Fibre installers and repair crews must find a break, a bad splice or a lossy joint from one end of a single-mode line, on a ladder, in a cellar or at a street cabinet. They need a handheld optical time domain reflectometer with a touch screen and keys. It should also replace the small tools in their bag: optical power meter, red fault light, steady light source, RJ45 cable tester and work lamp. The cable test needs a loose far-end unit, which must travel with the instrument and come out by hand.

The instrument is used in both hands, hung from a strap or leaned on a bench, often with thin gloves, in dust and drizzle. Dirt in an optical port ruins a measurement. A workshop must be able to change the battery with a screwdriver.

This is a middle-priced tool: cost matters, but not at the expense of a season's rough use. The maker assembles and tests electronics and splices fibre. It has a small machine shop and regular suppliers for castings, sheet metal, plastics, rubber, extrusions, springs, circuit boards, optics, labels and plating.

| Target | Value |
|---|---|
| Volume | 8,000 a year |
| Size, closed | at most 200 x 125 x 55 mm |
| Mass | at most 0.55 kg |
| Screen diagonal | at least 95 mm |
| Running time | at least 7 h |
| Charging | USB-C, 5 V, at most 1 A, overnight |
| Reach | 60 km at 1550 nm; also 1310 nm |
| Test port | FC/UPC, M8 x 0.75; adapter changed without tools |
| Meter and red light | any plug with a 2.5 mm ferrule |
| Data | RJ45, microSD |
| Strap | 50 N pull |
| Test port load | 50 N along its axis |
| Leaning on a bench | 5 N on any key without tipping or sliding |
| Far-end unit | comes out at 5 to 20 N |
| Drop | 1 m onto concrete |
| Weather | dust and drizzle, ports closed |

## Design

## What the site and the fibre ask

At about 0.2 dB/km, 60 km costs 12 dB each way. That calls for pulsed lasers, an avalanche photodiode and a shielded receiver. At 1.8 W, 7 h takes 12.6 Wh, so I choose a 3.7 V, 4,000 mAh cell (14.8 Wh). The mechanical cases are the drop, 50 N on strap and port, and a finger pushing the leaning instrument over.

## Fitting a stiff fibre behind a wide screen

A 4.3 inch display (95 x 54 mm active) needs glass of 114 x 73 mm. The fibre needs a coil, and the cell is 90 x 45 mm.

| Choice | Taken | Rejected, and why |
|---|---|---|
| Body | Landscape, keys right of the screen, sides waisted for two hands | Keys below the screen: the glass still makes the case some 120 mm wide, and the thumbs must leave its sides to reach the middle keys |
| Inside | Cell behind the fibre tray | Side by side they need 45 + 56 = 101 mm; 79 mm is free below the port bay |
| Fibre | Bend-insensitive, on spools of 15.5 mm radius | Ordinary fibre at 30 mm: with the same 11 mm lane the tray is 85 mm high, again over 79 |
| Shock | Soft skin moulded onto the shells | Loose boot: it shifts over ports, stand and far-end unit |
| Keys | One rubber mat | Switches with caps: ten gaps to seal |
| Stand pivot | Moulded trunnions under a leaf spring | Steel pin: its holes lie across the mould's pull |

From the front come glass, display, main board, fibre tray and cell. The tray clears the cell by 2.5 mm, so nothing presses on it. The shells are 42 mm deep together.

## Keeping the light path whole

The tray's spools stand 36 mm apart, so the 35 mm coupler and combiner lie on straight runs. Drawn tight, the 0.9 mm fibre still bends at about 16 mm. Combs hold the tubes and keep the laser and photodiode cans against the board.

Ports, panel, tray and board form one chassis, so the fibre can be spliced and tested before it enters the case, and opening the case doesn't pull on it.

The test port has a hexagonal collar in a moulded socket, because ring and plug both twist it. A knurled ring clamps the FC adapter. The bay is 47 mm wide and the ring 17 mm, which leaves 15 mm on each side. The two smaller ports stand there too, but nearer the screen, so fingers reach the ring behind them.

## Ports that stay clean

Two soft flaps close the bays. Each has a rim 0.25 mm larger all round than its opening, so it seals by friction. Its anchor head, 5 x 12 mm, sits behind a 2.8 x 6.2 mm slot that crosses the seam; closing the case traps it. The dust cap ends 0.7 mm under the closed flap.

## Keys and screen

Each key stands on a conical silicone web 0.52 mm thick. Its carbon pill meets the board after 1.1 mm. I estimate 1.8 to 2.8 N, still to be tested. The mat's 1 mm edge is squeezed by 0.2 mm, which seals the key field.

Glass and display are taped to opposite sides of a 1.4 mm ledge. In a fall on the back, a 45 g display at an assumed 500 g pulls with 220 N. Its tape frame has 1,660 mm², so it carries 0.13 MPa on average, and about 0.22 MPa along its narrow upper edge; the tape must be chosen for that and proved in the drop test. Foam pads behind the display steady it but couldn't hold that load.

## Dropped, hung and leaned

The skin is 1.5 mm thick, with beads 0.8 mm higher beside the hands. Face down, the beads touch first: the glass is 2.3 mm clear and the keys 0.3 mm.

Each strap loop is 1.6 mm wire, held in bosses 13.9 mm apart. 50 N in the middle gives 50 x 13.9 / 4 = 174 N mm, and 174 / 0.40 mm³ = 430 MPa, which cold-drawn stainless carries if ordered half-hard, with a yield strength of about 760 MPa.

The stand is 58 mm long and 116 mm wide at the foot, and leans the screen at 45 degrees. With the mass taken at the case's centre, the weight of 4.4 N acts 55 mm in front of the foot. A push on the upper edge of the top keys has a lever of 28.6 mm, so it tips at 4.4 x 55 / 28.6 = 8 N. At 5 N the feet need a friction coefficient of 0.45, hence the soft sole.

The far-end unit slides into the right waist. Each of two arms, 1.2 x 9 mm, bends 0.6 mm at 10.5 mm from its root, which takes about 5 N. With 35 degree ramps and friction of 0.2, the pair lets go at about 10 N.

## Materials and processes

| Pieces | Material | Process, and what it asks |
|---|---|---|
| Shells, port panel, fibre tray | PC-ABS V0 | Injection moulding: 2 mm case walls, draft, side openings widest at the seam |
| Far-end unit's halves, enter cap | PC-ABS | Injection moulding; the halves are welded ultrasonically |
| Bumpers, stand sole | TPE | Moulded over shells and stand |
| Flaps, side grip | TPE | Injection moulding; slides for the flap's anchor |
| Stand | PA6-GF30 | Injection moulding |
| Keymat | Silicone | Compression moulding; webs thick enough to fill |
| Light pipes | PC | Injection moulding |
| Title strip; tapes and pads | PC film; foam | Die cutting; rounded corners |
| Strap loops | Stainless 304 | Wire bending; 2.4 mm bend radius |
| Hinge spring | Stainless 301 | Stamping, flat, 0.5 mm |
| Shield can | Steel DC01, tinned | Stamping and folding; open corners |
| Test port, ring, meter receptacle | Brass C360, nickel | Turning; thread reliefs |
| Lamp reflector | Aluminium 6061 | Turning |
| Three boards | FR4 | Etching, placing, reflow |

Bought: display, glass, cell, lasers, photodiodes, coupler, combiner, ferrule, FC adapter and cap, red laser module, split sleeve and ferrule stop, splice sleeves, lamp LED and light sensor, sockets, inserts, nuts and 20 screws.

## Order of assembly

1. Mould the skins on; set four inserts in the front shell.
2. Fit glass, display, light pipes, keymat, enter cap and key board from their own sides.
3. Solder lasers and photodiode, then the shield can, to the main board; nut the ports into the panel; lay the optics in the tray and splice.
4. Screw tray and panel to the main board, then this chassis into the front shell.
5. Lay in flaps and strap loops.
6. Fit stand, spring, cell and grip to the rear shell; close with four screws.
7. Weld the far-end unit and slide it in.

## Check against the brief

| Target | Verdict |
|---|---|
| Volume | Processes suit 8,000 a year; not costed |
| Size | Met: 176 x 111 x 47.5 mm over flaps, beads and feet |
| Mass | Met: 0.45 kg |
| Screen | Met: 109 mm |
| Running time | 14.8 / 1.8 = 8.2 h; to be tested, also in the cold |
| Charging | About 0.9 A estimated, so 14.8 / (5 x 0.9) = 3.3 h plus losses, within a night; to be tested |
| Reach | To be tested on fibre |
| Optical and data ports | Met: FC adapter under a hand-turned ring, two 2.5 mm ports, RJ45, microSD; turning the ring in gloves to be tested |
| Tools replaced | Meter, red light, RJ45 tester and lamp have their parts in the model. The steady source has no laser of its own: the supplier must confirm that the two pulsed ones may run continuously, or others must be bought |
| Thin gloves | Keys, touch screen, flaps and far-end unit to be tried in them |
| Strap, 50 N | Wire holds; its moulded bosses to be tested |
| Test port, 50 N | Panel and lugs to be tested |
| Leaning, 5 N | Tipping met at 8 N; sliding to be tested |
| Far-end unit | About 10 N worked out; to be tested |
| Drop | To be tested |
| Weather | To be tested: the seam has a lip but no gasket, so drizzle is the doubtful case, and it must get a soft seal before release, as must the 0.1 mm gap round the lamp's window, which no flap covers |
| Battery change | Not yet met safely: four screws, then a plug and a taped cell, which a screwdriver can pierce and set alight when prying it off. Before release, stretch-release strips with pull tabs must replace its foam tape, and the rib round the cell must open at the tabs, or the strips tear when pulled up over it; their hold in a fall is to be tested |

The model doesn't have these changes yet: its seam and lamp window still lack their soft seals, its cell still sits on foam tape, and the rib round it has no openings for the tabs.

Weak spots I accept:

- The key webs are as thin as will fill, and their force will scatter.
- The stand has one working angle.
- The rear feet stand only 0.7 mm proud of the folded stand.
- Charging takes more than the 0.5 A of an ordinary USB 2 computer port.

design.py (build123d, millimetres) builds the pieces and their assembly, and ends with product, the parts list, where each made piece names the folder of its shop programs. Its other words: bodies: what moves as one, the first standing still; joins: how the copies of a body hold; joints: a tree, each at 0 in the pose drawn; after: joints that move first; holds_by: the pair that keeps a setting, or hand, or load; lifted: off the floor for this move; flexible: thin and springy; stops: copies that meet at the end of a range; followers: pushed along until they touch; cables: drawn only; order: each copy with the way it comes from, and how far; show: about six seconds of the product at work; comes_out: pulls right out; slack: loose by nature, but captive; bends: pressed aside as the other moves; limbs: a latch, tab or flap that bends as part of its piece; yearly: how many are made in a year; spec: the ratings, loads, sizes and flows of such a product; tools: tool points with their payload. Part 1 of 2:

FILE: design.py
"""Sizes are in the case's frame: x to the right, y toward the ports, z out of the screen, z = 0 at the seam."""
import functools
import math

from build123d import *


CUT = Mode.SUBTRACT
FRONT, REAR = 1, -1

# Case
QUARTER = [(81, 21.5, 5), (88, 27, 6), (88, 35.5, 6), (72, 54.5, 7), (58.5, 49, 12)]  # x, y, radius
WAIST, TOP = QUARTER[0][0], QUARTER[-1][1]
HALF, WALL, EDGE, DRAFT, SHUT_OFF = 21, 2, 4.5, 2, 3
CROWN_Y, CROWN_R = 40, 24  # both faces fall away toward the corner bumpers
INSIDE = HALF - WALL
ROOT = INSIDE + 0.5
RIB, LIP, BOSS, PILOT = 1.5, 1, 5, 1.75
CASE_SCREWS = [(x, y) for x in (-80, 80) for y in (-31, 31)]
SCREW_SEAT = -16
INSERT_D, INSERT_HOLE = 3.5, 3.4  # heat-set insert M2.5, drawn at its core; its knurl of 3.9 melts into the hole
CORNER, CORNER_ANGLE = (79, 46.2), 40
LOOP_PIVOT, LOOP_REACH, LOOP_HALF, LOOP_SEAT, LOOP_END, LOOP_WIRE, LOOP_BEND = 4, 6.5, 4.6, 6.2, 14, 1.6, 2.4  # cold-drawn wire
GRIP = (38, -16, 8)  # length, z from, z to
GRIP_BACK, GRIP_FLANGE = -76, 1.2

# Soft skin
SKIN, BEAD, BEAD_WIDTH = 1.5, 0.8, 4
OPEN_Y, OPEN_SIDE, OPEN_KEYS = 36, 74.5, 49
CHIN = [(50, -45, 1), (57.5, -48, 1), (57.5, -70, 0)]
FEET, FOOT_D, FOOT_H = (130, 54), 9, 3.2  # on the back, higher than the folded stand

# Display
GLASS_AT, GLASS, GLASS_R, GLASS_T, TAPE = (-12.5, -4.3), (114, 73), 4.5, 1.1, 0.5
SCREEN_AT, SCREEN = (-12.5, -2), (95, 54)
VIEW = (SCREEN[0] + 2, SCREEN[1] + 2)
LEDGE = HALF - GLASS_T - TAPE
LCD_AT, LCD, LCD_FRONT = (-12.5, -5), (105.5, 67.2, 3), 17.8
LCD_TAPE = 0.2
LCD_SEAT = LCD_FRONT + LCD_TAPE
LCD_FLEX, TOUCH_FLEX = 29, -58
TOUCH_SLOT, TAIL_SLOT, TAIL_HOLE = (-66.7, -26), (2.4, 18), (3.4, 18)  # they pass the tail with its controller, 16 x 1.5
TITLE_AT, TITLE, TITLE_Z, FILM = (-10, 40.7), (98.5, 7.6), 20.4, 0.25
TAIL_HOLE_AT = (TOUCH_SLOT[0] + 0.5, TOUCH_SLOT[1])
PAD = (26, 8, 8)  # drawn free, into what they press; fitted they are 6 thick
PADS = [*[(LCD_AT[0] + s * (LCD[0] - PAD[1]) / 2, 3, 90) for s in (-1, 1)], (LCD_AT[0], LCD_AT[1] - (LCD[1] - PAD[1]) / 2, 0)]  # x, y, angle: behind the LCD's frame

# Keys
KEYS_X, KEY_TOP, KEY_PLAY = 62, 23, 0.25
FUNCTION_KEYS, FUNCTION_D = [(KEYS_X - 6.5, 26.6), (KEYS_X + 6.5, 26.6)], 10
RING_AT, RING_D, RING_BORE, ENTER_D = (KEYS_X, 8.3), 23, 14.4, 12.8
MENU_Y, MENU, MENU_GAP = -10.2, (10.1, 8.6), 2.8
POWER_AT, POWER_D = (KEYS_X + 6.5, -25.7), 12
WINDOWS, WINDOW = [(KEYS_X - 6.5, -23.3), (KEYS_X - 6.5, -28.6)], (4.6, 2.4)
LED_ROOM, LED_POCKET = (3.2, 2.2), 0.5  # round and over an 0603 LED
ARROWS = [(RING_AT[0] + 9.2 * u, RING_AT[1] + 9.2 * v) for u, v in ((0, 1), (0, -1), (-1, 0), (1, 0))]
CONTACTS = [*FUNCTION_KEYS, RING_AT, *ARROWS, (KEYS_X - 6, MENU_Y), (KEYS_X + 6, MENU_Y), POWER_AT]
MAT_Z, MAT, WEB, STROKE, PILL = 14, 1, 1.2, 1.1, 3.4
MAT_SQUEEZE, WEB_T, WEB_ANGLE = 0.2, 0.52, 33  # the thinnest web that fills
STEM_D, CAP_T, CAP_H = 9, 1.5, 5.4  # the enter key is a cap on a stem, which leaves room for its own web
KEY_OUTLINE = [(43.5, -38, 2), (72, -38, 2), (77, -28, 2), (77, 28, 2), (72, 38, 2), (43.5, 38, 2)]
KEY_SCREWS = [(62, 34.3), (60.5, -34.3), (47.5, -2.5), (73.8, -2.5)]
KEY_SOCKET = (69, -17.5)

# Top edge
BAY_X, BAY = 32.5, (47, -14, 14)
FLAP_X, FLAP_HALF, FLAP_T, TONGUE_X, TONGUE_HALF, ANCHOR_X = (8, 56.5), 16, 1.5, 68, 9, 63
ANCHOR_NECK, ANCHOR_HEAD = (2.4, 6), (5, 12)
RAMP = (QUARTER[3][1] - TOP) / (QUARTER[3][0] - QUARTER[4][0])
LAMP_WINDOW, LAMP_Z, SENSOR_Z = (8.6, -9.5, 9.5), 4.2, -5
REFLECTOR_D, REFLECTOR_L, REFLECTOR_BORE, REFLECTOR_MOUTH = 6, 5, 3.2, 5.2
PANEL, PANEL_BACK, PANEL_FACE, BAY_FLOOR = (120, 32), 44.4, 46.4, 34
OTDR_AT, OPM_AT, VFL_AT = (-BAY_X, -2.5), (-BAY_X - 16.5, 6.5), (-BAY_X + 16.5, 6.5)  # x, z
JACK_X, USB_X, CARD_X, CARD_TONGUE = 18.1, 32.6, 47.7, 15.8
PANEL_SCREWS = [(-28.5, 23.5), (5.5, 40.3)]
HOST_JACK, JACK = (15.3, 13.3, 17.75), (15.8, 13.3, 15)  # RJ45, right-angle and upright
JACK_PEG, PEG_PITCH, PEG_SETBACK = 3.2, 11.43, 7.62
JACK_PEGS = [(JACK_X + s * PEG_PITCH / 2, PANEL_FACE - PEG_SETBACK) for s in (-1, 1)]

# Optical ports for 2.5 mm ferrules, threads M8 and M14 x 0.75, along their axes from the bay's floor
PITCH, RELIEF, RELIEF_DEPTH, CHAMFER = 0.75, 1.3, 0.55, 0.5
SHANK_D, SHANK_L, COLLAR_L = 8, 7.5, 1.5
PORT_COLLAR, PORT_THREAD, PORT_L, PORT_BORE = 15, 14, 7, 4
KEY_R, KEY_HOLE, KEY_DEPTH = 4.6, 1.6, 2.5
NOSE_COLLAR, NOSE_D, NOSE_L, NOSE_LIP, FERRULE, MOUTH = 10, 4.3, 7.2, 0.5, 2.5, 2.6
SPLIT_SLEEVE, SLEEVE_BORE, STOP, STOP_BORE, CAN_BORE, CAN_FACE = (3.2, 5.5), 3.3, (4, 1.7, 0.3), 4.1, 5.5, 0.7
NUT_D, NUT_L, NUT_DEPTH, NUT_BORE, ADAPTER_T = 17, 6.7, 5.5, 9.5, 1.5
FC_D, FC_L, FC_THREAD = 8, 8, 4.5

# Main board, optics and battery
BOARD_T, BOARD_Z, SCREW_HOLE = 1.6, 7.2, 2.4
BOARD_OUTLINE = [(-73.6, -30, 2), (-65, -42, 2), (-52, -42, 1), (-52, -45, 1), (LCD_FLEX - 13, -45, 1), (LCD_FLEX - 13, -42, 1), (LCD_FLEX + 13, -42, 1), (LCD_FLEX + 13, -45, 1),
                 (66, -45, 2), (66, 44.3, 2), *[(CARD_X + s * CARD_TONGUE / 2, y, 0.8) for s in (1, -1) for y in (44.3, 46.3)[::s]],
                 (-6.5, 44.3, 2), (-6.5, 21, 2), (-23.5, 21, 1), (-23.5, 27.5, 2), (-33.5, 27.5, 2), (-33.5, 21, 1), (-73.6, 21, 2)]
BOARD_SCREWS = [(-70.6, 14), (-70.6, -12), (-47, -42), (50, -42), (62.5, 41.5), (5.5, 33.7)]
TRAY_AT, TRAY_SPAN, SPOOL_R, TRAY_R, TRAY_Z, TRAY_T, TRAY_TOP = (-17, -12), 36, 15.5, 28, -8, 1.5, -1.5
SPOOLS = [(TRAY_AT[0] + s * TRAY_SPAN / 2, TRAY_AT[1]) for s in (-1, 1)]
TAB, RIM_TABS, SPOOL_TABS = (4.5, 5, 1.2), (-50, 0), (-25, 25)
COMBS, TUBE_LANES, SLEEVE_LANES = (-22.5, -12), (-30, -36.3), (5.7, 9.2, 12.7)
TUBE, SLEEVE = (3, 35), (2.4, 25)
DIODE_D, DIODE_L, BOOT_L, LEAD_REACH, LEAD_PITCH = 6, 16, 12, 2.5, 1.8
LASERS, APD_AT = [(-9, y) for y in TUBE_LANES], (-26, SLEEVE_LANES[1])
SHIELD_AT, SHIELD, SHIELD_T, SHIELD_GAPS, SHIELD_VENT = (-39, APD_AT[1]), (28, 16, 7), 0.3, (4, 6.6), 2
WIRE_PADS = {"lamp": (-2.5, 35.5), "sensor": (-2.5, 31), "meter": (-58, 18.8), "locator": (-17, 18.8)}
WIRE_PITCH = 2.5
BATTERY_AT, BATTERY, BATTERY_TAPE, BATTERY_PLUG = (-5, -17), (90, 45, 7.5), (80, 36, 1), (56, 6)
FLEX_SOCKETS = {"display": (LCD_FLEX, -33), "touch": (TOUCH_FLEX, -33), "keys": (61, KEY_SOCKET[1])}

# RJ45 remote, along its axis from its face
REMOTE_AT, REMOTE, REMOTE_WALL, REMOTE_BOARD_T = (86, 0, -10.5), (34.2, 16.2, 9.2), 1.2, 1
ARM_ROOT, ARM_TIP, ARM_WIDTH, DETENT_X, DETENT, DETENT_L = -19, -31.2, 9, -29.5, 0.8, 2.4
DETENT_SLOT = (3.2, 2.6)
DETENT_SLOTS = [(REMOTE_AT[0] + DETENT_X + (DETENT_L - DETENT_SLOT[0]) / 2 - 0.1, s * (REMOTE[2] + 1.1)) for s in (-1, 1)]

# Stand
TILT, LIFT, SWING = 45, 50.4, 70
HINGE_Y, HINGE_Z, EARS, EAR_T, KNUCKLE, TAIL = 21, -19.1, (-24, 24), 4, 3, 7.5
TRUNNION_D, TRUNNION_L, FLAT = 5, 4, 2.2
TRUNNION_X = EARS[1] - EAR_T / 2 - TRUNNION_L
SPRING, SPRING_SCREWS = (42.6, 10, 0.5), (-6.5, 6.5)  # drawn flat, 0.3 into the trunnions
STAND_TOP, STAND_W, STAND_IN, STAND_OUT, SOLE = 62, 116, 2, 4.4, 3
LEAN = math.radians(TILT + SWING - 90)
STAND_L = round((LIFT + HINGE_Y * math.sin(math.radians(TILT)) + HINGE_Z * math.cos(math.radians(TILT)) + STAND_IN * math.sin(LEAN)) / math.cos(LEAN), 1)
STAND_SIDE = [(STAND_W / 2, -STAND_L, 1), (STAND_W / 2, 12 - STAND_L, 6), (STAND_TOP / 2, -1.5, 2)]
HINGE = Pos(0, HINGE_Y, HINGE_Z)


def level(z):
    return Plane.XY.offset(z)


def wall(x, y, angle):
    """The plane at x, y that faces out of the case at that angle; its own y is the case's z."""
    return Plane(Pos(x, y) * Rot(0, 0, angle + 90) * Rot(90, 0, 0))


def corner(sx, sy):
    return wall(sx * CORNER[0], sy * CORNER[1], sy * (90 - sx * (90 - CORNER_ANGLE)))


def grown(size, by):
    return size[0] + 2 * by, size[1] + 2 * by


def rounded(corners, grow=0):
    """A polygon through corners (x, y, radius), run anticlockwise."""
    if sum(a[0] * b[1] - a[1] * b[0] for a, b in zip(corners, corners[1:] + corners[:1])) < 0:
        corners = corners[::-1]
    with BuildSketch() as sketch:
        with BuildLine():
            FilletPolyline(*[c[:2] for c in corners], radius=[c[2] for c in corners], close=True)
        make_face()
        if grow:
            offset(amount=grow, kind=Kind.INTERSECTION)
    return sketch.sketch


def window(width, z0, z1, r=2, grow=0):
    """An opening across the seam, where it is widest."""
    lean = math.tan(math.radians(SHUT_OFF))
    right = [(width / 2 + z0 * lean, z0, r), (width / 2, 0, 0), (width / 2 - z1 * lean, z1, r)]
    return rounded(right + [(-x, z, r) for x, z, r in right[::-1]], grow)


@functools.cache
def plan(grow=0):
    upper = QUARTER + [(-x, y, r) for x, y, r in QUARTER[::-1]]
    return rounded(upper + [(-x, -y, r) for x, y, r in upper], grow)


def fence(outline, z0, z1, thick=RIB, draft=1):
    """A drafted rib round the inside of an outline, from its root at z0 to z1."""
    way = (0, 0, 1 if z1 > z0 else -1)
    with BuildPart() as rib:
        with BuildSketch(level(z0)):
            add(outline)
        extrude(amount=abs(z1 - z0), dir=way, taper=draft)
        with BuildSketch(level(z1)):
            add(outline)
            offset(amount=-thick, kind=Kind.INTERSECTION)
        extrude(amount=-abs(z1 - z0), dir=way, taper=draft, mode=CUT)
    return rib.part


def oblong(centre, size, r):
    with BuildSketch() as sketch:
        with Locations(centre):
            RectangleRounded(*size[:2], r)
    return sketch.sketch


def bosses(spots, z0, z1, d=BOSS, hole=PILOT, floor=0.1):
    """Screw bosses from z0 to z1, cored down to a floor over z0."""
    way = 1 if z1 > z0 else -1
    with BuildPart() as posts:
        with BuildSketch(level(z0)), Locations(*spots):
            Circle(d / 2)
        extrude(amount=z1 - z0, taper=0.5)
        with BuildSketch(level(z1)), Locations(*spots):
            Circle(hole / 2)
        extrude(amount=z0 - z1 + way * floor, taper=0.5, mode=CUT)
    return posts.part


@functools.cache
def hull(grow=0, side=FRONT):
    """One half of the case as a solid, grown or shrunk all over."""
    if side == REAR:
        return hull(grow).mirror(Plane.XY)
    with BuildPart() as body:
        extrude(plan(grow), amount=HALF + grow + 1, taper=DRAFT)
        with BuildSketch(Plane.YZ), Locations((0, HALF - CROWN_R)):
            SlotCenterToCenter(2 * CROWN_Y, 2 * (CROWN_R + grow))
        extrude(amount=100, both=True, mode=Mode.INTERSECT)
        flanks = body.faces().filter_by(lambda f: abs(f.normal_at().Z) < 0.1)
        fillet([e for e in flanks.edges() if min(v.Z for v in e.vertices()) > 5], EDGE + grow)
    return body.part


@functools.cache
def notches():
    """Openings in the side walls: port bays, lamp, flap anchors, grip and strap pockets."""
    with BuildPart() as cuts:
        with BuildSketch(wall(0, PANEL_FACE - 0.5, 90)):
            add(window(*LAMP_WINDOW, r=3.6))
            with Locations((-BAY_X, 0), (BAY_X, 0)):
                add(window(*BAY))
            with Locations((-ANCHOR_X, 0), (ANCHOR_X, 0)):
                add(window(ANCHOR_NECK[0] + 0.4, -ANCHOR_NECK[1] / 2 - 0.1, ANCHOR_NECK[1] / 2 + 0.1, r=0.3))
        with BuildSketch(wall(GRIP_BACK - 1.5, 0, 180)):
            add(window(*GRIP, r=3))
        with BuildSketch(corner(-1, 1).offset(-2.6), corner(-1, -1).offset(-2.6)):
            add(window(6, -6, 6, r=0.5))
        extrude(amount=60)
    return cuts.part


@functools.cache
def corner_windows():
    with BuildPart() as cuts:
        with BuildSketch(*[corner(sx, sy).offset(-1.5) for sx in (-1, 1) for sy in (-1, 1)]):
            add(window(9.5, -10, 10, r=1.2))
        extrude(amount=60)
    return cuts.part


@functools.cache
def bowl(side=FRONT):
    """What both shells have: wall, ribs that trap the port panel, and closed pockets for the grip and the strap loops."""
    if side == REAR:
        return bowl().mirror(Plane.XY)
    with BuildPart() as part:
        # Slotted ribs
        with BuildSketch(level(HALF)), Locations(*[(x, TOP - 3.5) for x in (-59, -5.4, 57.3)]):
            Rectangle(1.6, 8)
        extrude(amount=-11, taper=0.5)
        with BuildSketch(level(PANEL[1] / 2 + 0.1)), Locations((0, PANEL_BACK + 4.9)):
            Rectangle(PANEL[0] + 2, 10)
        extrude(amount=-7, taper=-0.5, mode=CUT)
        for sy in (-1, 1):
            place = corner(-1, sy).location * Rot(-90, 0, 0)
            add(place * fence(oblong((0, 3.5), (12.5, 14), 2.5), HALF, 0, 1.7))
            add(place * bosses([(0, LOOP_PIVOT)], HALF, LOOP_SEAT, 6.6, LOOP_WIRE + 0.6))
        add(fence(oblong((GRIP_BACK - 4.6, 0), (12, GRIP[0] + 2 * GRIP_FLANGE + 3.6), 2), HALF, 0, 1.4, 0.5))
        add(hull(-WALL / 2), mode=Mode.INTERSECT)
        add(hull() - hull(-WALL))
    return part.part


def key_shapes(grow=0, inner=True):
    w, h = MENU
    with BuildSketch() as keys:
        with Locations(*FUNCTION_KEYS):
            Circle(FUNCTION_D / 2 + grow)
        with Locations(RING_AT):
            Circle(RING_D / 2 + grow)
            if inner:
                Circle(RING_BORE / 2 - grow, mode=CUT)
                Circle(STEM_D / 2 + grow)
        with Locations(POWER_AT):
            Circle(POWER_D / 2 + grow)
        with Locations((KEYS_X, MENU_Y)), PolarLocations(MENU_GAP / 2, 2):
            add(rounded([(0, -h / 2, 1), (w, -h / 2, 4), (w, h / 2, 4), (0, h / 2, 1)], grow))
    return keys.sketch


@functools.cache
def front_recesses():
    with BuildPart() as cuts:
        with BuildSketch(level(HALF + 0.2)):
            add(oblong(GLASS_AT, grown(GLASS, 0.3), GLASS_R + 0.3))
        extrude(amount=LEDGE - HALF - 0.2, taper=1)
        with BuildSketch(level(LEDGE)):
            add(oblong(SCREEN_AT, VIEW, 1))
            add(oblong(TOUCH_SLOT, TAIL_SLOT, 0.5))  # slot for the touch sensor's tail
        extrude(amount=LCD_SEAT - LEDGE, taper=1)
        with BuildSketch(level(TITLE_Z)):
            add(oblong(TITLE_AT, grown(TITLE, 0.15), 1))
        extrude(amount=1)
        with BuildSketch(level(INSIDE)):
            add(key_shapes(KEY_PLAY, inner=False))
            with Locations(*WINDOWS):
                SlotOverall(*grown(WINDOW, 0.1))
        extrude(amount=WALL + 1)
    return cuts.part


def make_front_shell():
    with BuildPart() as shell:
        add(bowl())
        # Lip of the seam, ledge for the glass, and fences for LCD and keymat
        with BuildSketch():
            add(plan(-WALL / 2 - 0.1))
            add(plan(-WALL), mode=CUT)
        extrude(amount=-LIP)
        with BuildSketch(level(ROOT)):
            add(oblong(GLASS_AT, grown(GLASS, 1.8), GLASS_R + 1.8))
        extrude(amount=LCD_SEAT - ROOT, taper=1)
        gap = Solid.make_box(22, 6, 5, Plane((LCD_FLEX - 11.5, -42, LCD_SEAT - 5)))
        tail = Solid.make_box(6, 20, 5, Plane((TOUCH_SLOT[0] - 3, TOUCH_SLOT[1] - 10, LCD_SEAT - 5)))
        add(fence(oblong(LCD_AT, grown(LCD, RIB + 0.2), 2), LCD_SEAT, LCD_FRONT - 2.8) - [gap, tail])
        add(fence(rounded(KEY_OUTLINE, 0.3), ROOT, MAT_Z + MAT - MAT_SQUEEZE))
        # Bosses
        add(bosses(KEY_SCREWS, ROOT, MAT_Z))
        add(bosses(BOARD_SCREWS, ROOT, BOARD_Z + BOARD_T, floor=1.5))
        add(bosses(CASE_SCREWS, ROOT, 0, 6.6, 3.2))
        with BuildSketch(), Locations(*CASE_SCREWS):
            Circle(INSERT_HOLE / 2)
        extrude(amount=5, mode=CUT)
        add(notches(), mode=CUT)
        add(front_recesses(), mode=CUT)
    return shell.part


def tail_edge(swing, along):
    """A point (y, z from the hinge) on the edge of an ear that meets the end of its well, with the stand swung out so far."""
    return tuple(Vector(along, KNUCKLE).rotate(Axis.Z, 89 - SWING + swing))[:2]


def wedge(start, z):
    """Where a line through start, sloping as the folded ear does, comes down to z."""
    return start[0] - (start[1] - z) / math.tan(math.radians(89 - SWING)), z


def at_ears(profile, width, z):
    """Two drafted fins of that profile about the hinge, from z inward."""
    with BuildPart() as fins:
        with BuildSketch(Plane.YZ):
            add(profile)
        extrude(amount=STAND_TOP / 2, both=True)
        with BuildSketch(level(z)), Locations(*[(x, 0) for x in EARS]):
            Rectangle(width, 60)
        extrude(amount=16, taper=0.5, mode=Mode.INTERSECT)
    return fins.part


def well(grow=0):
    mouth, knee, depth = -HALF - 0.2 - HINGE_Z, tail_edge(SWING, 2.5), TAIL + 1
    return rounded([(*wedge(knee, mouth), 0), (*knee, 0), (*tail_edge(SWING, depth), 0), (depth, depth, 0), (depth + 0.2, mouth, 0)], grow)


@functools.cache
def rear_recesses():
    """Screw holes; blind wells, cradles and pilot holes for the stand; blind slots for the remote's detents"""
    with BuildPart() as cuts:
        with BuildSketch(level(-HALF - 0.2)), Locations(*CASE_SCREWS):
            Circle(2.9)
        extrude(amount=SCREW_SEAT + HALF + 0.2, taper=1)
        with BuildSketch(level(SCREW_SEAT)), Locations(*CASE_SCREWS):
            Circle(1.6)
        extrude(amount=-SCREW_SEAT, taper=0.5)
        add(HINGE * at_ears(well(), EAR_T + 0.5, -HALF - 0.2 - HINGE_Z))
        with BuildSketch(*[Plane.YZ.offset(s * (TRUNNION_X + TRUNNION_L / 2)) for s in (-1, 1)]), Locations((HINGE_Y, HINGE_Z)):
            Circle(TRUNNION_D / 2 + 0.1)
            Trapezoid(TRUNNION_D + 0.3, 2.6, 89, align=(Align.CENTER, Align.MAX))
        extrude(amount=TRUNNION_L / 2 + 0.3, both=True)
        with BuildSketch(level(-HALF - 0.2)), Locations(*[(x, HINGE_Y) for x in SPRING_SCREWS]):
            Circle(PILOT / 2)
        extrude(amount=7, taper=0.5)
        with BuildSketch(level(-HALF - 0.2)), Locations(*DETENT_SLOTS):
            Rectangle(*DETENT_SLOT)
        extrude(amount=HALF + REMOTE_AT[2] + ARM_WIDTH / 2 + 0.8, taper=0.5)
    return cuts.part


@functools.cache
def remote_pocket():
    """The room that the remote slides into"""
    length, height, half = REMOTE
    with BuildPart() as cut:
        with BuildSketch(Plane.YZ.offset(REMOTE_AT[0] - length)), Locations(REMOTE_AT[1:]):
            RectangleRounded(2 * half + 0.3, height + 0.3, 0.5)
        extrude(amount=80, taper=-0.5)
    return cut.part

def make_rear_shell():
    length, height, half = REMOTE
    end = REMOTE_AT[0] - length - 1.6
    with BuildPart() as shell:
        # Housing of the remote's pocket
        with BuildSketch(level(-ROOT)), Locations((end + 20, 0)):
            RectangleRounded(40, 2 * half + 4, 1.5)
        extrude(amount=ROOT + REMOTE_AT[2] + height / 2 + 1.9, taper=0.5)
        with BuildSketch(level(-ROOT)), Locations(*DETENT_SLOTS):
            Rectangle(*grown(DETENT_SLOT, 1.6))
        extrude(amount=ROOT + REMOTE_AT[2] + ARM_WIDTH / 2 + 2.2, taper=0.5)
        add(hull(-WALL / 2, REAR), mode=Mode.INTERSECT)
        add(bowl(REAR))
        # Rebate of the seam, screw towers and battery fence
        extrude(plan(-WALL / 2 + 0.05) - plan(-WALL - 0.1), amount=-LIP - 0.2, mode=CUT)
        with BuildSketch(level(-ROOT)), Locations(*CASE_SCREWS):
            Circle(4.3)
        extrude(amount=ROOT + SCREW_SEAT + WALL, taper=1)
        with BuildSketch(level(SCREW_SEAT)), Locations(*CASE_SCREWS):
            Circle(3.2)
        extrude(amount=-SCREW_SEAT, taper=0.5)
        add(fence(oblong(BATTERY_AT, grown(BATTERY, RIB + 0.5), 2), -ROOT, -INSIDE + 5))
        # Housings of the wells and cradles, and bosses for the hinge spring
        add(HINGE * at_ears(well(1.8), EAR_T + 4.1, -ROOT - HINGE_Z))
        with BuildSketch(level(-ROOT)), Locations(*[(s * (TRUNNION_X + 1), HINGE_Y) for s in (-1, 1)]):
            RectangleRounded(6, TRUNNION_D + 3.4, 1)
        extrude(amount=ROOT + HINGE_Z + TRUNNION_D / 2 + 1.7, taper=1)
        with BuildSketch(level(-ROOT)), Locations(*[(x, HINGE_Y) for x in SPRING_SCREWS]):
            Circle(BOSS / 2)
        extrude(amount=6.5, taper=0.5)
        # Funnels lead the strap loops' ends in as the case closes
        with Locations(*[Pos(corner(-1, sy).offset(-LOOP_PIVOT).origin) * Pos(0, 0, -LOOP_SEAT) for sy in (-1, 1)]):
            Cone(LOOP_WIRE / 2, 2.6, 1.8, align=(Align.CENTER, Align.CENTER, Align.MAX), mode=CUT)
        add(notches(), mode=CUT)
        add(rear_recesses(), mode=CUT)
        add(remote_pocket(), mode=CUT)
    return shell.part


def side_opening(sx, x, r, grow=0):
    upper = [(sx * 104, OPEN_Y + 12.5, 0), (sx * 79, OPEN_Y, 5), (sx * x, OPEN_Y, r)]
    return rounded(upper + [(x, -y, r) for x, y, r in upper[::-1]], grow)


@functools.cache
def skin(side):
    """The outside of a bumper: a soft layer with a bead round each side opening."""
    openings = [(-1, OPEN_SIDE, 3.2), (1, OPEN_KEYS, 6) if side == FRONT else (1, OPEN_SIDE, 3.2)]
    with BuildPart() as layer:
        with BuildSketch():
            for opening in openings:
                add(side_opening(*opening, BEAD_WIDTH))
        extrude(amount=side * (HALF + 3), taper=1)
        add(hull(SKIN + BEAD, side), mode=Mode.INTERSECT)
        add(hull(SKIN, side))
        if side == REAR:
            with BuildSketch(level(-HALF)), GridLocations(*FEET, 2, 2):
                Circle(FOOT_D / 2)
            extrude(amount=-FOOT_H, taper=10)
        with BuildSketch(level(side * (HALF + 3))):
            for opening in openings:
                add(side_opening(*opening))
            add(rounded(CHIN + [(-x, y, r) for x, y, r in CHIN[::-1]]))
            if side == FRONT:
                add(oblong(GLASS_AT, grown(GLASS, 1.6), GLASS_R + 1.6))
                add(oblong(TITLE_AT, grown(TITLE, 0.45), 1.3))
            else:
                # Room for the stand and a fingernail, and mouths of the detents' slots
                room = [(STAND_W / 2, HINGE_Y - STAND_L - 3, 2), (STAND_W / 2, HINGE_Y + STAND_SIDE[1][1], 6), (STAND_TOP / 2, HINGE_Y - 1.5, 2), (STAND_TOP / 2, HINGE_Y + TAIL + 2, 2)]
                add(rounded(room + [(-x, y, r) for x, y, r in room[::-1]], 0.6))
                with Locations(*DETENT_SLOTS):
                    Rectangle(*grown(DETENT_SLOT, 0.8))
        extrude(amount=-side * (HALF + 4), taper=1, mode=CUT)
    return layer.part


def make_bumper(side):
    with BuildPart() as bumper:
        add(skin(side))
        add(hull(0, side), mode=CUT)
        add(notches(), mode=CUT)
        add(corner_windows(), mode=CUT)
    return bumper.part


def make_side_grip():
    length, z0, z1 = GRIP
    gap, lean = WAIST - WALL + GRIP_BACK + 0.1, math.tan(math.radians(DRAFT))
    with BuildPart() as grip:
        # A flange all round, squeezed between the side wall and the wall behind it
        extrude(window(*GRIP, r=3, grow=GRIP_FLANGE), amount=gap, taper=1)
        with BuildSketch(Plane.YZ):
            Polygon((-20, 0), (20, 0), (20, gap - 20 * lean), (0, gap), (-20, gap - 20 * lean), align=None)
        extrude(amount=length, both=True, mode=Mode.INTERSECT)
        with BuildSketch(level(WALL)):
            add(window(*GRIP, r=3))
        extrude(amount=WAIST + GRIP_BACK + 0.1 - WALL, taper=1)
        fillet(grip.edges().group_by(Axis.Z)[-1], 0.5)
        with BuildSketch(), Locations((0, (z0 + z1) / 2)), GridLocations(7, 7, 5, 3):
            Rectangle(5.2, 5.2)  # cored from behind
        extrude(amount=2.6, taper=2, mode=CUT)
    return grip.part


def flap_profile(y0, y1, x0=FLAP_X[0], x1=TONGUE_X):
    """A band that follows the top edge and its ramp, from y0 to y1 over the shell."""
    knee, slant = QUARTER[-1][0], math.hypot(1, RAMP)
    line = lambda y: [(x, TOP + max(y, y * slant + (x - knee) * RAMP), 0) for x in (x0, knee - y * (slant - 1) / RAMP, x1) if x0 <= x]
    return rounded(line(y0) + line(y1)[::-1])


def make_flap():
    x0, x1 = FLAP_X
    under = TOP + SKIN
    with BuildPart() as flap:
        extrude(flap_profile(SKIN, SKIN + FLAP_T), amount=FLAP_HALF, both=True)
        with BuildSketch(Plane.XZ):
            upper = [(TONGUE_X, TONGUE_HALF - 0.5, 2), (x1, TONGUE_HALF + 2.5, 1.5), (x1, FLAP_HALF - 0.1, 2), (x0, FLAP_HALF - 0.1, 3)]
            add(rounded(upper + [(x, -z, r) for x, z, r in upper[::-1]]))
        extrude(amount=-60, mode=Mode.INTERSECT)
        # Nail ridge and raised frame
        with BuildSketch(wall(x0 + 2.2, under + FLAP_T, 90)):
            RectangleRounded(4, 18, 1.2)
        extrude(amount=1.6, taper=25)
        with BuildSketch(wall(BAY_X + 1, under + FLAP_T, 90)):
            RectangleRounded(29.5, 16, 1)
            RectangleRounded(27.9, 14.4, 0.3, mode=CUT)
        extrude(amount=0.3)
        # Rim that plugs the bay, and the anchor
        with BuildSketch(wall(BAY_X, under, 90)):
            add(window(*BAY, grow=0.25))
            add(window(*BAY, grow=-1.1), mode=CUT)
        extrude(amount=-2.5)
        for (length, width), y0, y1 in ((ANCHOR_NECK, -WALL - 0.1, SKIN + 0.5), (ANCHOR_HEAD, -WALL - 2.3, -WALL - 0.1)):
            extrude(flap_profile(y0, y1, ANCHOR_X - length / 2, ANCHOR_X + length / 2), amount=width / 2, both=True)
    return flap.part


def lug_holes(length):
    """Pilot holes in the panel's lugs, from the main board forward."""
    return [Solid.make_cone(PILOT / 2 - 0.02, PILOT / 2 - 0.02 + length / 100, length, Plane((x, -BOARD_Z - BOARD_T, y), z_dir=(0, -1, 0))) for x, y in PANEL_SCREWS]


def make_port_panel():
    """Its x is the case's x, its y the case's -z, its z the case's y."""
    width, z0, z1 = BAY
    jack_z, parts_z = BOARD_Z - HOST_JACK[1] / 2, BOARD_Z - 1.6
    with BuildPart() as panel:
        with BuildSketch(level(PANEL_BACK)):
            RectangleRounded(*PANEL, 1)
        extrude(amount=PANEL_FACE - PANEL_BACK)
        with BuildSketch(level(PANEL_FACE)):
            add(window(*LAMP_WINDOW, r=3.6, grow=-0.1))
        extrude(amount=TOP - PANEL_FACE, taper=1)
        with BuildSketch(level(PANEL_BACK)):
            add(oblong((-BAY_X, 0), (width + 3.4, z1 - z0 + 3.4), 3.7))
        extrude(amount=BAY_FLOOR - WALL - PANEL_BACK, taper=1)
        with BuildSketch(level(PANEL_FACE)):
            add(oblong((-BAY_X, 0), (width, z1 - z0), 2))
        extrude(amount=BAY_FLOOR - PANEL_FACE, taper=1, mode=CUT)
        with BuildSketch(level(BAY_FLOOR)), Locations(*[(x, -z) for x, z in (OTDR_AT, OPM_AT, VFL_AT)]):
            Circle(SHANK_D / 2 + 0.1)
        extrude(amount=-WALL, mode=CUT)
        # A socket keeps the port from turning
        with BuildSketch(level(BAY_FLOOR)), Locations((OTDR_AT[0], -OTDR_AT[1])):
            RegularPolygon(PORT_COLLAR / 2 + RIB, 6, major_radius=False)
            RegularPolygon(PORT_COLLAR / 2 + 0.15, 6, major_radius=False, mode=CUT)
        extrude(amount=COLLAR_L)
        # Two lugs are screwed to the main board
        for (x, y), root in zip(PANEL_SCREWS, (BAY_FLOOR - WALL, PANEL_BACK)):
            with BuildSketch(level(root)), Locations((x, -BOARD_Z - BOARD_T - BOSS / 2)):
                RectangleRounded(BOSS, BOSS, 0.5)
            extrude(amount=y - BOSS / 2 - root, taper=0.5)
        add(lug_holes(BOSS), mode=CUT)
        # Room for the USB-C plug's body, and openings for RJ45 jack, USB-C socket and the board's tongue with the microSD socket
        with BuildSketch(level(PANEL_FACE)):
            add(oblong((USB_X, -parts_z), (15.4, 7.4), 1))
        extrude(amount=-1, mode=CUT)
        with BuildSketch(level(PANEL_BACK)):
            add(oblong((JACK_X, -jack_z), grown(HOST_JACK, 0.2), 0.3))
            add(oblong((USB_X, -parts_z), (9.6, 3.9), 0.5))
            add(oblong((CARD_X, 0.1 - BOARD_Z), (CARD_TONGUE + 0.6, 3.8), 0.3))
        extrude(amount=PANEL_FACE - PANEL_BACK, mode=CUT)
        with BuildSketch(level(TOP)):
            with Locations((0, -LAMP_Z)):
                Circle(REFLECTOR_D / 2 + 0.1)
            with Locations((0, -SENSOR_Z)):
                Circle(2.6)
        extrude(amount=PANEL_BACK - TOP, taper=0.75, mode=CUT)
    return panel.part


def make_keymat():
    """One mat of 30 Shore A silicone: each key stands on a conical web that folds at about 2 N, with a carbon pill under it."""
    top, shoulder, hollow = KEY_TOP - MAT_Z, MAT + 1.7, WEB - WEB_T / math.cos(math.radians(WEB_ANGLE))
    with BuildPart() as mat:
        with BuildSketch():
            add(rounded(KEY_OUTLINE))
            with Locations(*KEY_SCREWS):
                Circle(BOSS / 2 - 0.2, mode=CUT)  # seals on the bosses
            with Locations(*WINDOWS):
                RectangleRounded(*LED_ROOM, 0.5, mode=CUT)
        extrude(amount=MAT)
        with BuildSketch(level(MAT)):
            add(key_shapes(WEB))
        extrude(amount=shoulder - MAT, taper=WEB_ANGLE)
        with BuildSketch(level(shoulder)):
            add(key_shapes())
        extrude(amount=top - shoulder)
        with BuildSketch(level(top)), Locations(RING_AT):
            Circle(ENTER_D / 2)
        extrude(amount=-CAP_T, mode=CUT)
        fillet(mat.edges().group_by(Axis.Z)[-1], 0.6)
        with BuildSketch(level(top)):
            with Locations(RING_AT), PolarLocations(9.3, 4, start_angle=45), GridLocations(0, 2.6, 1, 2):
                Rectangle(5, 0.7)
        extrude(amount=-0.8, mode=CUT)
        with BuildSketch(level(MAT)):
            add(key_shapes(hollow))
        extrude(amount=shoulder - MAT - 0.35, taper=WEB_ANGLE, mode=CUT)
        extrude(key_shapes(hollow), amount=MAT, mode=CUT)
        # Channels let the air out from under a key
        with BuildSketch():
            for (x, y), end in zip(FUNCTION_KEYS, (MENU_Y, POWER_AT[1])):
                with Locations((x, (y + end) / 2)):
                    Rectangle(1.5, y - end)
            with Locations(RING_AT):
                Rectangle(RING_BORE, 1.5)
        extrude(amount=0.3, mode=CUT)
        with BuildSketch(level(STROKE)), Locations(*CONTACTS):
            Circle(PILL / 2)
        extrude(amount=shoulder - STROKE - 0.2)
    return mat.part


def make_enter_cap():
    with BuildPart() as cap:
        with BuildSketch():
            Circle(ENTER_D / 2)
        extrude(amount=CAP_H, taper=1)
        fillet(cap.edges().group_by(Axis.Z)[-1], 0.6)
        with BuildSketch():
            Circle(STEM_D / 2 - 0.15)  # tight on the silicone stem
        extrude(amount=CAP_H - CAP_T, taper=0.5, mode=CUT)
    return cap.part


def make_light_pipe():
    foot = INSIDE - MAT_Z - MAT + MAT_SQUEEZE
    with BuildPart() as pipe:
        with BuildSketch():
            SlotOverall(*grown(WINDOW, 0.8))
        extrude(amount=-foot, taper=1)
        with BuildSketch(level(-foot)):
            RectangleRounded(*LED_ROOM, 0.5)  # the foot stands on the keymat, clear of the LED
        extrude(amount=LED_POCKET, taper=1, mode=CUT)
        with BuildSketch():
            SlotOverall(*WINDOW)
        extrude(amount=WALL, taper=1)
    return pipe.part


def make_title_strip():
    with BuildPart() as strip:
        with BuildSketch():
            RectangleRounded(*TITLE, 0.9)
        extrude(amount=FILM)
    return strip.part


def make_glass_tape():
    with BuildPart() as tape:
        with BuildSketch():
            RectangleRounded(*GLASS, GLASS_R)
            with Locations(Vector(SCREEN_AT) - Vector(GLASS_AT)):
                RectangleRounded(*VIEW, 0.5, mode=CUT)
            with Locations(Vector(TAIL_HOLE_AT) - Vector(GLASS_AT)):
                RectangleRounded(*TAIL_HOLE, 0.5, mode=CUT)  # for the touch sensor's tail
        extrude(amount=TAPE)
    return tape.part


def make_display_tape():
    """Double-sided acrylic foam tape: it bonds the LCD's frame to the back of the ledge"""
    with BuildPart() as tape:
        with BuildSketch():
            RectangleRounded(*LCD[:2], 0.5)
            with Locations(Vector(SCREEN_AT) - Vector(LCD_AT)):
                RectangleRounded(*VIEW, 0.5, mode=CUT)
        extrude(amount=LCD_TAPE)
    return tape.part


def make_slab(size, r):
    with BuildPart() as slab:
        with BuildSketch():
            RectangleRounded(*size[:2], r)
        extrude(amount=size[2])
    return slab.part


def make_foam_pad():
    return make_slab(PAD, 1)


def make_battery_tape():
    return make_slab(BATTERY_TAPE, 2)


def bare_board(outline, screws=(), pegs=(), thickness=BOARD_T):
    """A board whose parts face the rear: its own y is the case's -y."""
    with BuildPart() as board:
        with BuildSketch():
            add(rounded([(x, -y, r) for x, y, r in outline]))
            for x, y in [*screws, *pegs]:
                with Locations((x, -y)):
                    Circle((JACK_PEG if (x, y) in pegs else SCREW_HOLE) / 2, mode=CUT)
        extrude(amount=thickness)
    return board.part


def make_main_board():
    return bare_board(BOARD_OUTLINE, BOARD_SCREWS + SPOOLS + PANEL_SCREWS, JACK_PEGS)


def make_key_board():
    return bare_board(KEY_OUTLINE, KEY_SCREWS)


REMOTE_OUTLINE = [(sx * JACK[0] / 2, sy * JACK[1] / 2, 0.5) for sx, sy in ((-1, -1), (1, -1), (1, 1), (-1, 1))]


def make_remote_board():
    return bare_board(REMOTE_OUTLINE, thickness=REMOTE_BOARD_T)


def make_shield_can():
    length, width, height = SHIELD
    t, flat = SHIELD_T, 2 * SHIELD_T
    with BuildPart() as can:
        for plane, span, reach in ((Plane.YZ, width, length), (Plane.XZ, length, width)):
            with BuildSketch(plane):
                with Locations((0, height)):
                    RectangleRounded(span, 2 * height, flat)
                    RectangleRounded(span - 2 * t, 2 * height - 2 * t, t, mode=CUT)
                split(bisect_by=Plane.XZ.offset(-height))
            extrude(amount=reach / 2 - flat, both=True)
        for sx, gap in zip((-1, 1), SHIELD_GAPS):
            with Locations((sx * length / 2, 0)):
                Box(2 * flat, gap, 2 * height, mode=CUT)
        Cylinder(SHIELD_VENT / 2, 2, mode=CUT)
    return can.part


def tab_places():
    """The roots of the tabs on rim and spools, each with its x across the fibre's track."""
    rim = [Rot(0, 0, a) * Pos(TRAY_R - RIB, 0) * Rot(0, 0, 180) for a in RIM_TABS]
    hub = [Rot(0, 0, a) * Pos(SPOOL_R - 0.35, 0) for a in SPOOL_TABS]
    return [Pos(spool) * Rot(0, 0, turn) * place for spool, turn in zip(SPOOLS, (180, 0)) for place in rim + hub]


def tab_windows():
    with BuildPart() as windows:
        with BuildSketch(level(TRAY_TOP)), Locations(*tab_places()), Locations((TAB[0] / 2, 0)):
            Rectangle(*grown(TAB, 0.05))
        extrude(amount=TRAY_Z - TRAY_TOP - 1, taper=-SHUT_OFF)
    return windows.part


def make_fibre_tray():
    floor = TRAY_Z + TRAY_T
    lanes = [(y, TUBE[0]) for y in TUBE_LANES] + [(y, SLEEVE[0]) for y in SLEEVE_LANES]
    seat = BOARD_Z - DIODE_D / 2
    with BuildSketch() as track, Locations(TRAY_AT):
        SlotCenterToCenter(TRAY_SPAN, 2 * TRAY_R)
    with BuildPart() as tray:
        # Combs hold the tubes
        with BuildSketch(level(floor)), Locations(*[(x, TRAY_AT[1]) for x in COMBS]), GridLocations(0, TRAY_R + SPOOL_R - 1, 1, 2):
            Rectangle(2, TRAY_R - SPOOL_R + 0.6)
        extrude(amount=seat - 1.7 - floor, taper=0.5)
        with BuildSketch(Plane.YZ):
            for y, d in lanes:
                with Locations((y, floor + d / 2 + 0.05)):
                    Circle(d / 2 + 0.02)
                    Trapezoid(d + 0.5, 12, 91, align=(Align.CENTER, Align.MIN))
            with Locations(*[(y, seat) for _, y in (*LASERS, APD_AT)]):
                Circle(DIODE_D / 2)
        extrude(amount=-30, mode=CUT)
        with BuildSketch(level(TRAY_Z)):
            add(track.sketch)
        extrude(amount=TRAY_T)
        entry = Solid.make_box(14, 10, 6, Plane((OTDR_AT[0] - 10, TRAY_AT[1] + TRAY_R - 7, floor)))
        add(fence(track.sketch, floor, TRAY_TOP) - entry)
        for spool in SPOOLS:
            add(fence(Pos(spool) * Face(Wire.make_circle(SPOOL_R)), floor, TRAY_TOP, RIB + 0.3))
        # Staggered tabs hold the spare turns down, each over a window in the floor
        with BuildSketch(level(TRAY_TOP)), Locations(*tab_places()), Locations((TAB[0] / 2 - 0.6, 0)):
            RectangleRounded(TAB[0] + 1.2, TAB[1], 0.5)
        extrude(amount=TAB[2], taper=1)
        add(tab_windows(), mode=CUT)
        add(bosses(SPOOLS, floor, BOARD_Z))
    return tray.part

def turned(profile):
    """A round piece from its half section (diameter, z)."""
    with BuildPart() as part:
        with BuildSketch(Plane.XZ):
            Polygon(*[(d / 2, z) for d, z in profile], align=None)
        revolve(axis=Axis.Z)
    return part.part


def stud(d, shoulder, end):
    """A threaded stud from its chamfered end to the relief at its shoulder."""
    way, root = math.copysign(1, end - shoulder), d - 2 * RELIEF_DEPTH
    return [(d - 2 * CHAMFER, end), (d, end - way * CHAMFER), (d, shoulder + way * RELIEF), (root, shoulder + way * RELIEF), (root, shoulder)]


def make_otdr_port():
    """Turned from hexagon bar: the collar takes the torque of ring and plug, a hole in its face the adapter's key."""
    with BuildPart() as body:
        add(turned([(PORT_BORE, -SHANK_L), *stud(SHANK_D, 0, -SHANK_L), *stud(PORT_THREAD, COLLAR_L, PORT_L)[::-1], (PORT_BORE, PORT_L)]))
        with BuildSketch():
            RegularPolygon(PORT_COLLAR / 2, 6, major_radius=False)
            Circle(PORT_BORE / 2, mode=CUT)
        extrude(amount=COLLAR_L)
        with Locations((0, KEY_R, PORT_L)):
            Hole(KEY_HOLE / 2, KEY_DEPTH)
    return body.part


NOSE = [*stud(SHANK_D, 0, -SHANK_L), (NOSE_COLLAR, 0), (NOSE_COLLAR, COLLAR_L), (NOSE_D, COLLAR_L), (NOSE_D, NOSE_L - 0.2), (NOSE_D - 0.4, NOSE_L),
        (MOUTH + 0.4, NOSE_L), (MOUTH, NOSE_L - 0.2)]
STOP_FACE = CAN_FACE + STOP[2]


def make_receptacle():
    """Universal port for a 2.5 mm ferrule (FC, SC, ST). Split sleeve,"""
    lip = NOSE_L - NOSE_LIP
    return turned([(CAN_BORE, -SHANK_L), *NOSE, (MOUTH, lip), (SLEEVE_BORE, lip), (SLEEVE_BORE, STOP_FACE), (STOP_BORE, STOP_FACE), (STOP_BORE, CAN_FACE), (CAN_BORE, CAN_FACE)])


def make_knurled_ring():
    neck, relief = NUT_DEPTH - RELIEF, PORT_THREAD + 0.3
    return turned([(PORT_THREAD, 0), (NUT_D - 0.6, 0), (NUT_D, 0.3), (NUT_D, NUT_L - 0.3), (NUT_D - 0.6, NUT_L), (NUT_BORE, NUT_L),
                   (NUT_BORE, NUT_DEPTH), (relief, NUT_DEPTH), (relief, neck), (PORT_THREAD, neck)])


def make_reflector():
    cone = (REFLECTOR_MOUTH - REFLECTOR_BORE) / 2 / math.tan(math.radians(30))
    return turned([(REFLECTOR_BORE, 0), (REFLECTOR_D, 0), (REFLECTOR_D, REFLECTOR_L), (REFLECTOR_MOUTH, REFLECTOR_L), (REFLECTOR_BORE, REFLECTOR_L - cone)])


def make_strap_loop():
    upper = [(0, LOOP_END, 0), (0, LOOP_HALF, 0), (0, LOOP_HALF, LOOP_REACH)]
    with BuildPart() as loop:
        with BuildLine():
            FilletPolyline(*upper, *[(x, -y, z) for x, y, z in upper[::-1]], radius=LOOP_BEND)
        with BuildSketch(Plane.XZ.offset(-LOOP_END)):
            Circle(LOOP_WIRE / 2)
        sweep()
    return loop.part


def remote_openings():
    """The jack's mouth, and the groove for the other half's tongue."""
    with BuildPart() as cuts:
        with BuildSketch(), Locations((8, 0)):
            Rectangle(20, JACK[1] - 1.2)
        extrude(amount=JACK[0] / 2 - 1.3, taper=SHUT_OFF)
        with BuildSketch(), Locations((-REMOTE[0] - 8, -3.5)):
            Rectangle(20, 3.1)
        extrude(amount=1.3, taper=SHUT_OFF)
    return cuts.part


def make_remote_shell():
    """Either half of the remote, with its detent arm."""
    length, height, half = REMOTE
    w = REMOTE_WALL
    with BuildPart() as shell:
        with BuildSketch(), Locations((-length / 2, 0)):
            RectangleRounded(length, height, 1.5)
        extrude(amount=half, taper=0.5)
        fillet(shell.edges().group_by(Axis.Z)[-1], 0.8)
        with BuildSketch(), Locations((-length / 2, 0)):
            RectangleRounded(length - 2 * w, height - 2 * w, 0.2)
        extrude(amount=half - w, taper=0.5, mode=CUT)
        add(remote_openings(), mode=CUT)
        with BuildSketch(level(half - w)), Locations((-w - JACK[2] - REMOTE_BOARD_T - 0.7, 0)):
            Rectangle(1, height - w)
        extrude(amount=-0.7)
        with BuildSketch(level(half - w)):
            with Locations(((ARM_ROOT + ARM_TIP - 1) / 2, 0)):
                Rectangle(ARM_ROOT - ARM_TIP + 1, ARM_WIDTH + 2)
            with Locations(((ARM_ROOT + ARM_TIP) / 2, 0)):
                Rectangle(ARM_ROOT - ARM_TIP, ARM_WIDTH, mode=CUT)
        extrude(amount=w, mode=CUT)
        with BuildSketch(Plane.XZ), Locations((DETENT_X, half + DETENT / 2)):
            Trapezoid(DETENT_L, DETENT, 35)
        extrude(amount=ARM_WIDTH / 2 - 1.5, both=True)
        # A ridge for the fingertips
        with BuildSketch(level(half)), Locations((-1.8, 0)):
            RectangleRounded(1.6, height - 4, 0.5)
        extrude(amount=0.8, taper=15)
        # A tongue on the end wall locates the halves
        with BuildSketch(), Locations((w / 2 - length, 3.5)):
            Rectangle(w, 3)
        extrude(amount=-1.2, taper=SHUT_OFF)
        # The energy director on one long wall melts into the other half
        with BuildSketch(Plane.YZ.offset(-length / 2)), Locations(((height - w) / 2, 0)):
            Polygon((-0.25, 0), (0, -0.3), (0.25, 0), align=None)
        extrude(amount=length / 2 - 2, both=True)
    return shell.part


def stand_outline():
    return rounded(STAND_SIDE + [(-x, y, r) for x, y, r in STAND_SIDE[::-1]])


def make_stand_sole():
    """Moulded onto the stand's edge, and keyed to it by dovetails."""
    with BuildPart() as sole:
        with BuildSketch(level(-STAND_OUT)):
            with Locations((0, SOLE - STAND_L)):
                Rectangle(STAND_W + 2, 10, align=(Align.CENTER, Align.MAX))
                with GridLocations(18, 0, 7, 1):
                    Trapezoid(5, 2, 115, align=(Align.CENTER, Align.MIN))
            add(stand_outline(), mode=Mode.INTERSECT)
        extrude(amount=STAND_OUT - STAND_IN)
    return sole.part


def make_stand():
    """Drawn folded, about its hinge. Open, each ear's tail meets the end of its well. Folded and open, a flat on each trunnion lies under the spring."""
    tip = tail_edge(0, TAIL)
    toe = wedge(tip, -STAND_IN)
    with BuildPart() as stand:
        with BuildSketch(level(-STAND_OUT)):
            add(stand_outline())
            RectangleRounded(2 * EARS[1] - EAR_T, SPRING[1] + 3, 1, mode=CUT)
            RectangleRounded(22, 40, 4, mode=CUT)  # a screwdriver reaches the spring's screws
            with Locations((0, 21 - STAND_L)):
                RectangleRounded(56, 16, 4, mode=CUT)
        extrude(amount=STAND_OUT - STAND_IN)
        add(make_stand_sole(), mode=CUT)
        add(at_ears(rounded([(*toe, 0), (toe[0], -STAND_OUT, 0), (tip[0] + 0.2, -STAND_OUT, 0), (*tip, 0.8)]), EAR_T, -STAND_OUT))
        with BuildSketch(*[Plane.YZ.offset(s * (TRUNNION_X + TRUNNION_L / 2 + 0.2)) for s in (-1, 1)]):
            Circle(TRUNNION_D / 2)
            with PolarLocations(FLAT + 1, 2, 270 - SWING, SWING, endpoint=True):
                Rectangle(2, TRUNNION_D, mode=CUT)
        extrude(amount=TRUNNION_L / 2 + 0.2, both=True)
    return stand.part


def make_hinge_spring():
    """Keeps the trunnions in their cradles, and clicks onto their flats."""
    with BuildPart() as spring:
        add(make_slab(SPRING, 1.5))
        with Locations(*[(x, 0) for x in SPRING_SCREWS]):
            Hole(SCREW_HOLE / 2)
    return spring.part


# Bought parts


def make_rod(d, length):
    with BuildPart() as rod:
        Cylinder(d / 2, length, rotation=(0, 90, 0))
        chamfer(rod.edges().filter_by(GeomType.CIRCLE), 0.3)
    return rod.part


def make_screw(d, length, head, high, tip, point):
    with BuildPart() as screw:
        add(turned([(0, -length), (tip, -length), (d, point - length), (d, 0), (head, 0), (head, high / 2), (0.62 * head, high), (0, high)]))
        with Locations((0, 0, high)), PolarLocations(0, 2, angular_range=180):
            Box(head / 2, 0.5, high, mode=CUT)
    return screw.part


def make_nut():
    with BuildPart() as nut:
        with BuildSketch():
            RegularPolygon(6.5, 6, major_radius=False)
            Circle(SHANK_D / 2, mode=CUT)
        extrude(amount=4)
        add(turned([(0, 0), (13, 0), (15.8, 0.8), (15.8, 3.2), (13, 4), (0, 4)]), mode=Mode.INTERSECT)
    return nut.part


def make_jack(size, pegs=False):
    """RJ45 jack: its face at z = 0, its latch toward +y."""
    width, height, depth = size
    floor = -height / 2 + 2.2
    with BuildPart() as jack:
        Box(width, height, depth, align=(Align.CENTER, Align.CENTER, Align.MAX))
        for w, h, z0, z1 in ((11.9, 6.8, 0, 8.7), (6.3, 8.3, 0, 11.2), (4.06, 9.9, 0, 2.4), (6.3, 9.9, 2.4, 11.2)):
            with Locations((0, floor, -z0)):
                Box(w, h, z1 - z0, align=(Align.CENTER, Align.MIN, Align.MAX), mode=CUT)
        if pegs:
            with Locations((0, -height / 2 - 1.5, -PEG_SETBACK)), GridLocations(PEG_PITCH, 0, 2, 1):
                Cylinder(JACK_PEG / 2 - 0.05, 3, rotation=(90, 0, 0))
    return jack.part


def make_diode():
    """Coaxial laser or photodiode along z, with its boot, and its three leads bent toward +y."""
    with BuildPart() as diode:
        add(turned([(0, 0), (DIODE_D, 0), (DIODE_D, DIODE_L), (4.5, DIODE_L), (1.6, DIODE_L + BOOT_L), (0, DIODE_L + BOOT_L)]))
        with GridLocations(LEAD_PITCH, 0, 3, 1):
            Box(0.45, 0.45, LEAD_REACH, align=(Align.CENTER, Align.MIN, Align.MAX))
            with Locations((0, 0, -LEAD_REACH)):
                Box(0.45, DIODE_D / 2, 1.2, align=(Align.CENTER, Align.MIN, Align.CENTER))
    return diode.part


def leaded(profile, length=4):
    with BuildPart() as part:
        add(turned(profile))
        with Locations((0, 0, profile[0][1])):
            Box(3, 0.5, length, align=(Align.CENTER, Align.CENTER, Align.MAX))
    return part.part


def make_led(d, high):
    with BuildPart() as led:
        add(leaded([(0, 0), (d + 0.8, 0), (d + 0.8, 1), (d, 1), (d, high - d / 2), (0, high - d / 2)]))
        with Locations((0, 0, high - d / 2)):
            Sphere(d / 2, arc_size1=0, align=(Align.CENTER, Align.CENTER, Align.MIN))
    return led.part


def make_adapter():
    """FC adapter: M8 x 0.75 with a keyway, over a split sleeve for a 2.5 mm ferrule; a pin keys it to the port."""
    with BuildPart() as adapter:
        add(turned([(FERRULE + 0.02, -5), (PORT_BORE - 0.05, -5), (PORT_BORE - 0.05, 0), (12.6, 0), (12.6, ADAPTER_T), (FC_D, ADAPTER_T), (FC_D, FC_L), (6.2, FC_L), (6.2, 3), (4, 3), (4, 6), (FERRULE + 0.02, 6)]))
        with Locations((0, 3.5, FC_L)):
            Box(2.15, 2, 6, mode=CUT)
        with Locations((0, KEY_R)):
            Cylinder(KEY_HOLE / 2 - 0.05, 2 * ADAPTER_T)
    return adapter.part


def make_red_laser():
    """Its maker aligns the diode to the ferrule's stop and welds it there."""
    back = -SHANK_L - 1.5
    return leaded([(0, back), (5.6, back), (5.6, -SHANK_L), *NOSE, (FERRULE, NOSE_L - NOSE_LIP), (FERRULE, STOP_FACE), (0, STOP_FACE)], 3)


def make_bush(d, bore, length):
    return turned([(bore, 0), (d, 0), (d, length), (bore, length)])


def make_dust_cap():
    return turned([(0, 0), (FC_D, 0), (FC_D, -FC_THREAD), (10, -FC_THREAD), (10, 0.5), (9.4, 0.8), (0, 0.8)])


POSE = Pos(0, 0, LIFT) * Rot(TILT, 0, 0)
FLIP, UPWARD = Rot(180, 0, 0), Rot(-90, 0, 0)
REMOTE_PLACE = POSE * Pos(REMOTE_AT)
JACK_BACK = -REMOTE_WALL - 0.1 - JACK[2]


def port(spot, height=0):
    return POSE * Pos(spot[0], BAY_FLOOR + height, spot[1]) * UPWARD


if __name__ == "__main__":
    flap, pipe, pad, loop, remote_shell = make_flap(), make_light_pipe(), make_foam_pad(), make_strap_loop(), make_remote_shell()
    nut, diode, tube, sleeve = make_nut(), make_diode(), make_rod(*TUBE), make_rod(*SLEEVE)
    case_screw, board_screw = make_screw(2.5, 20, 5, 2.1, 1.9, 0.3), make_screw(2.2, 6.5, 4.2, 1.8, 0.4, 1.8)
    insert = turned([(2.5, 0), (INSERT_D, 0), (INSERT_D, -4), (2.5, -4)])
    can = leaded([(0, -3.8), (5.4, -3.8), (5.4, -3.3), (4.7, -3.3), (4.7, 0), (0, 0)], 8)
    ferrule = turned([(0, -10), (2, -10), (2, -8.3), (5, -8.3), (5, -SHANK_L), (PORT_BORE - 0.04, -SHANK_L), (PORT_BORE - 0.04, 1.5), (FERRULE, 1.5), (FERRULE, PORT_L + 0.5), (0, PORT_L + 0.5)])
    lying = lambda x, y, way: POSE * Location(Plane((x, y, BOARD_Z - DIODE_D / 2), x_dir=(0, way, 0), z_dir=(way, 0, 0)))
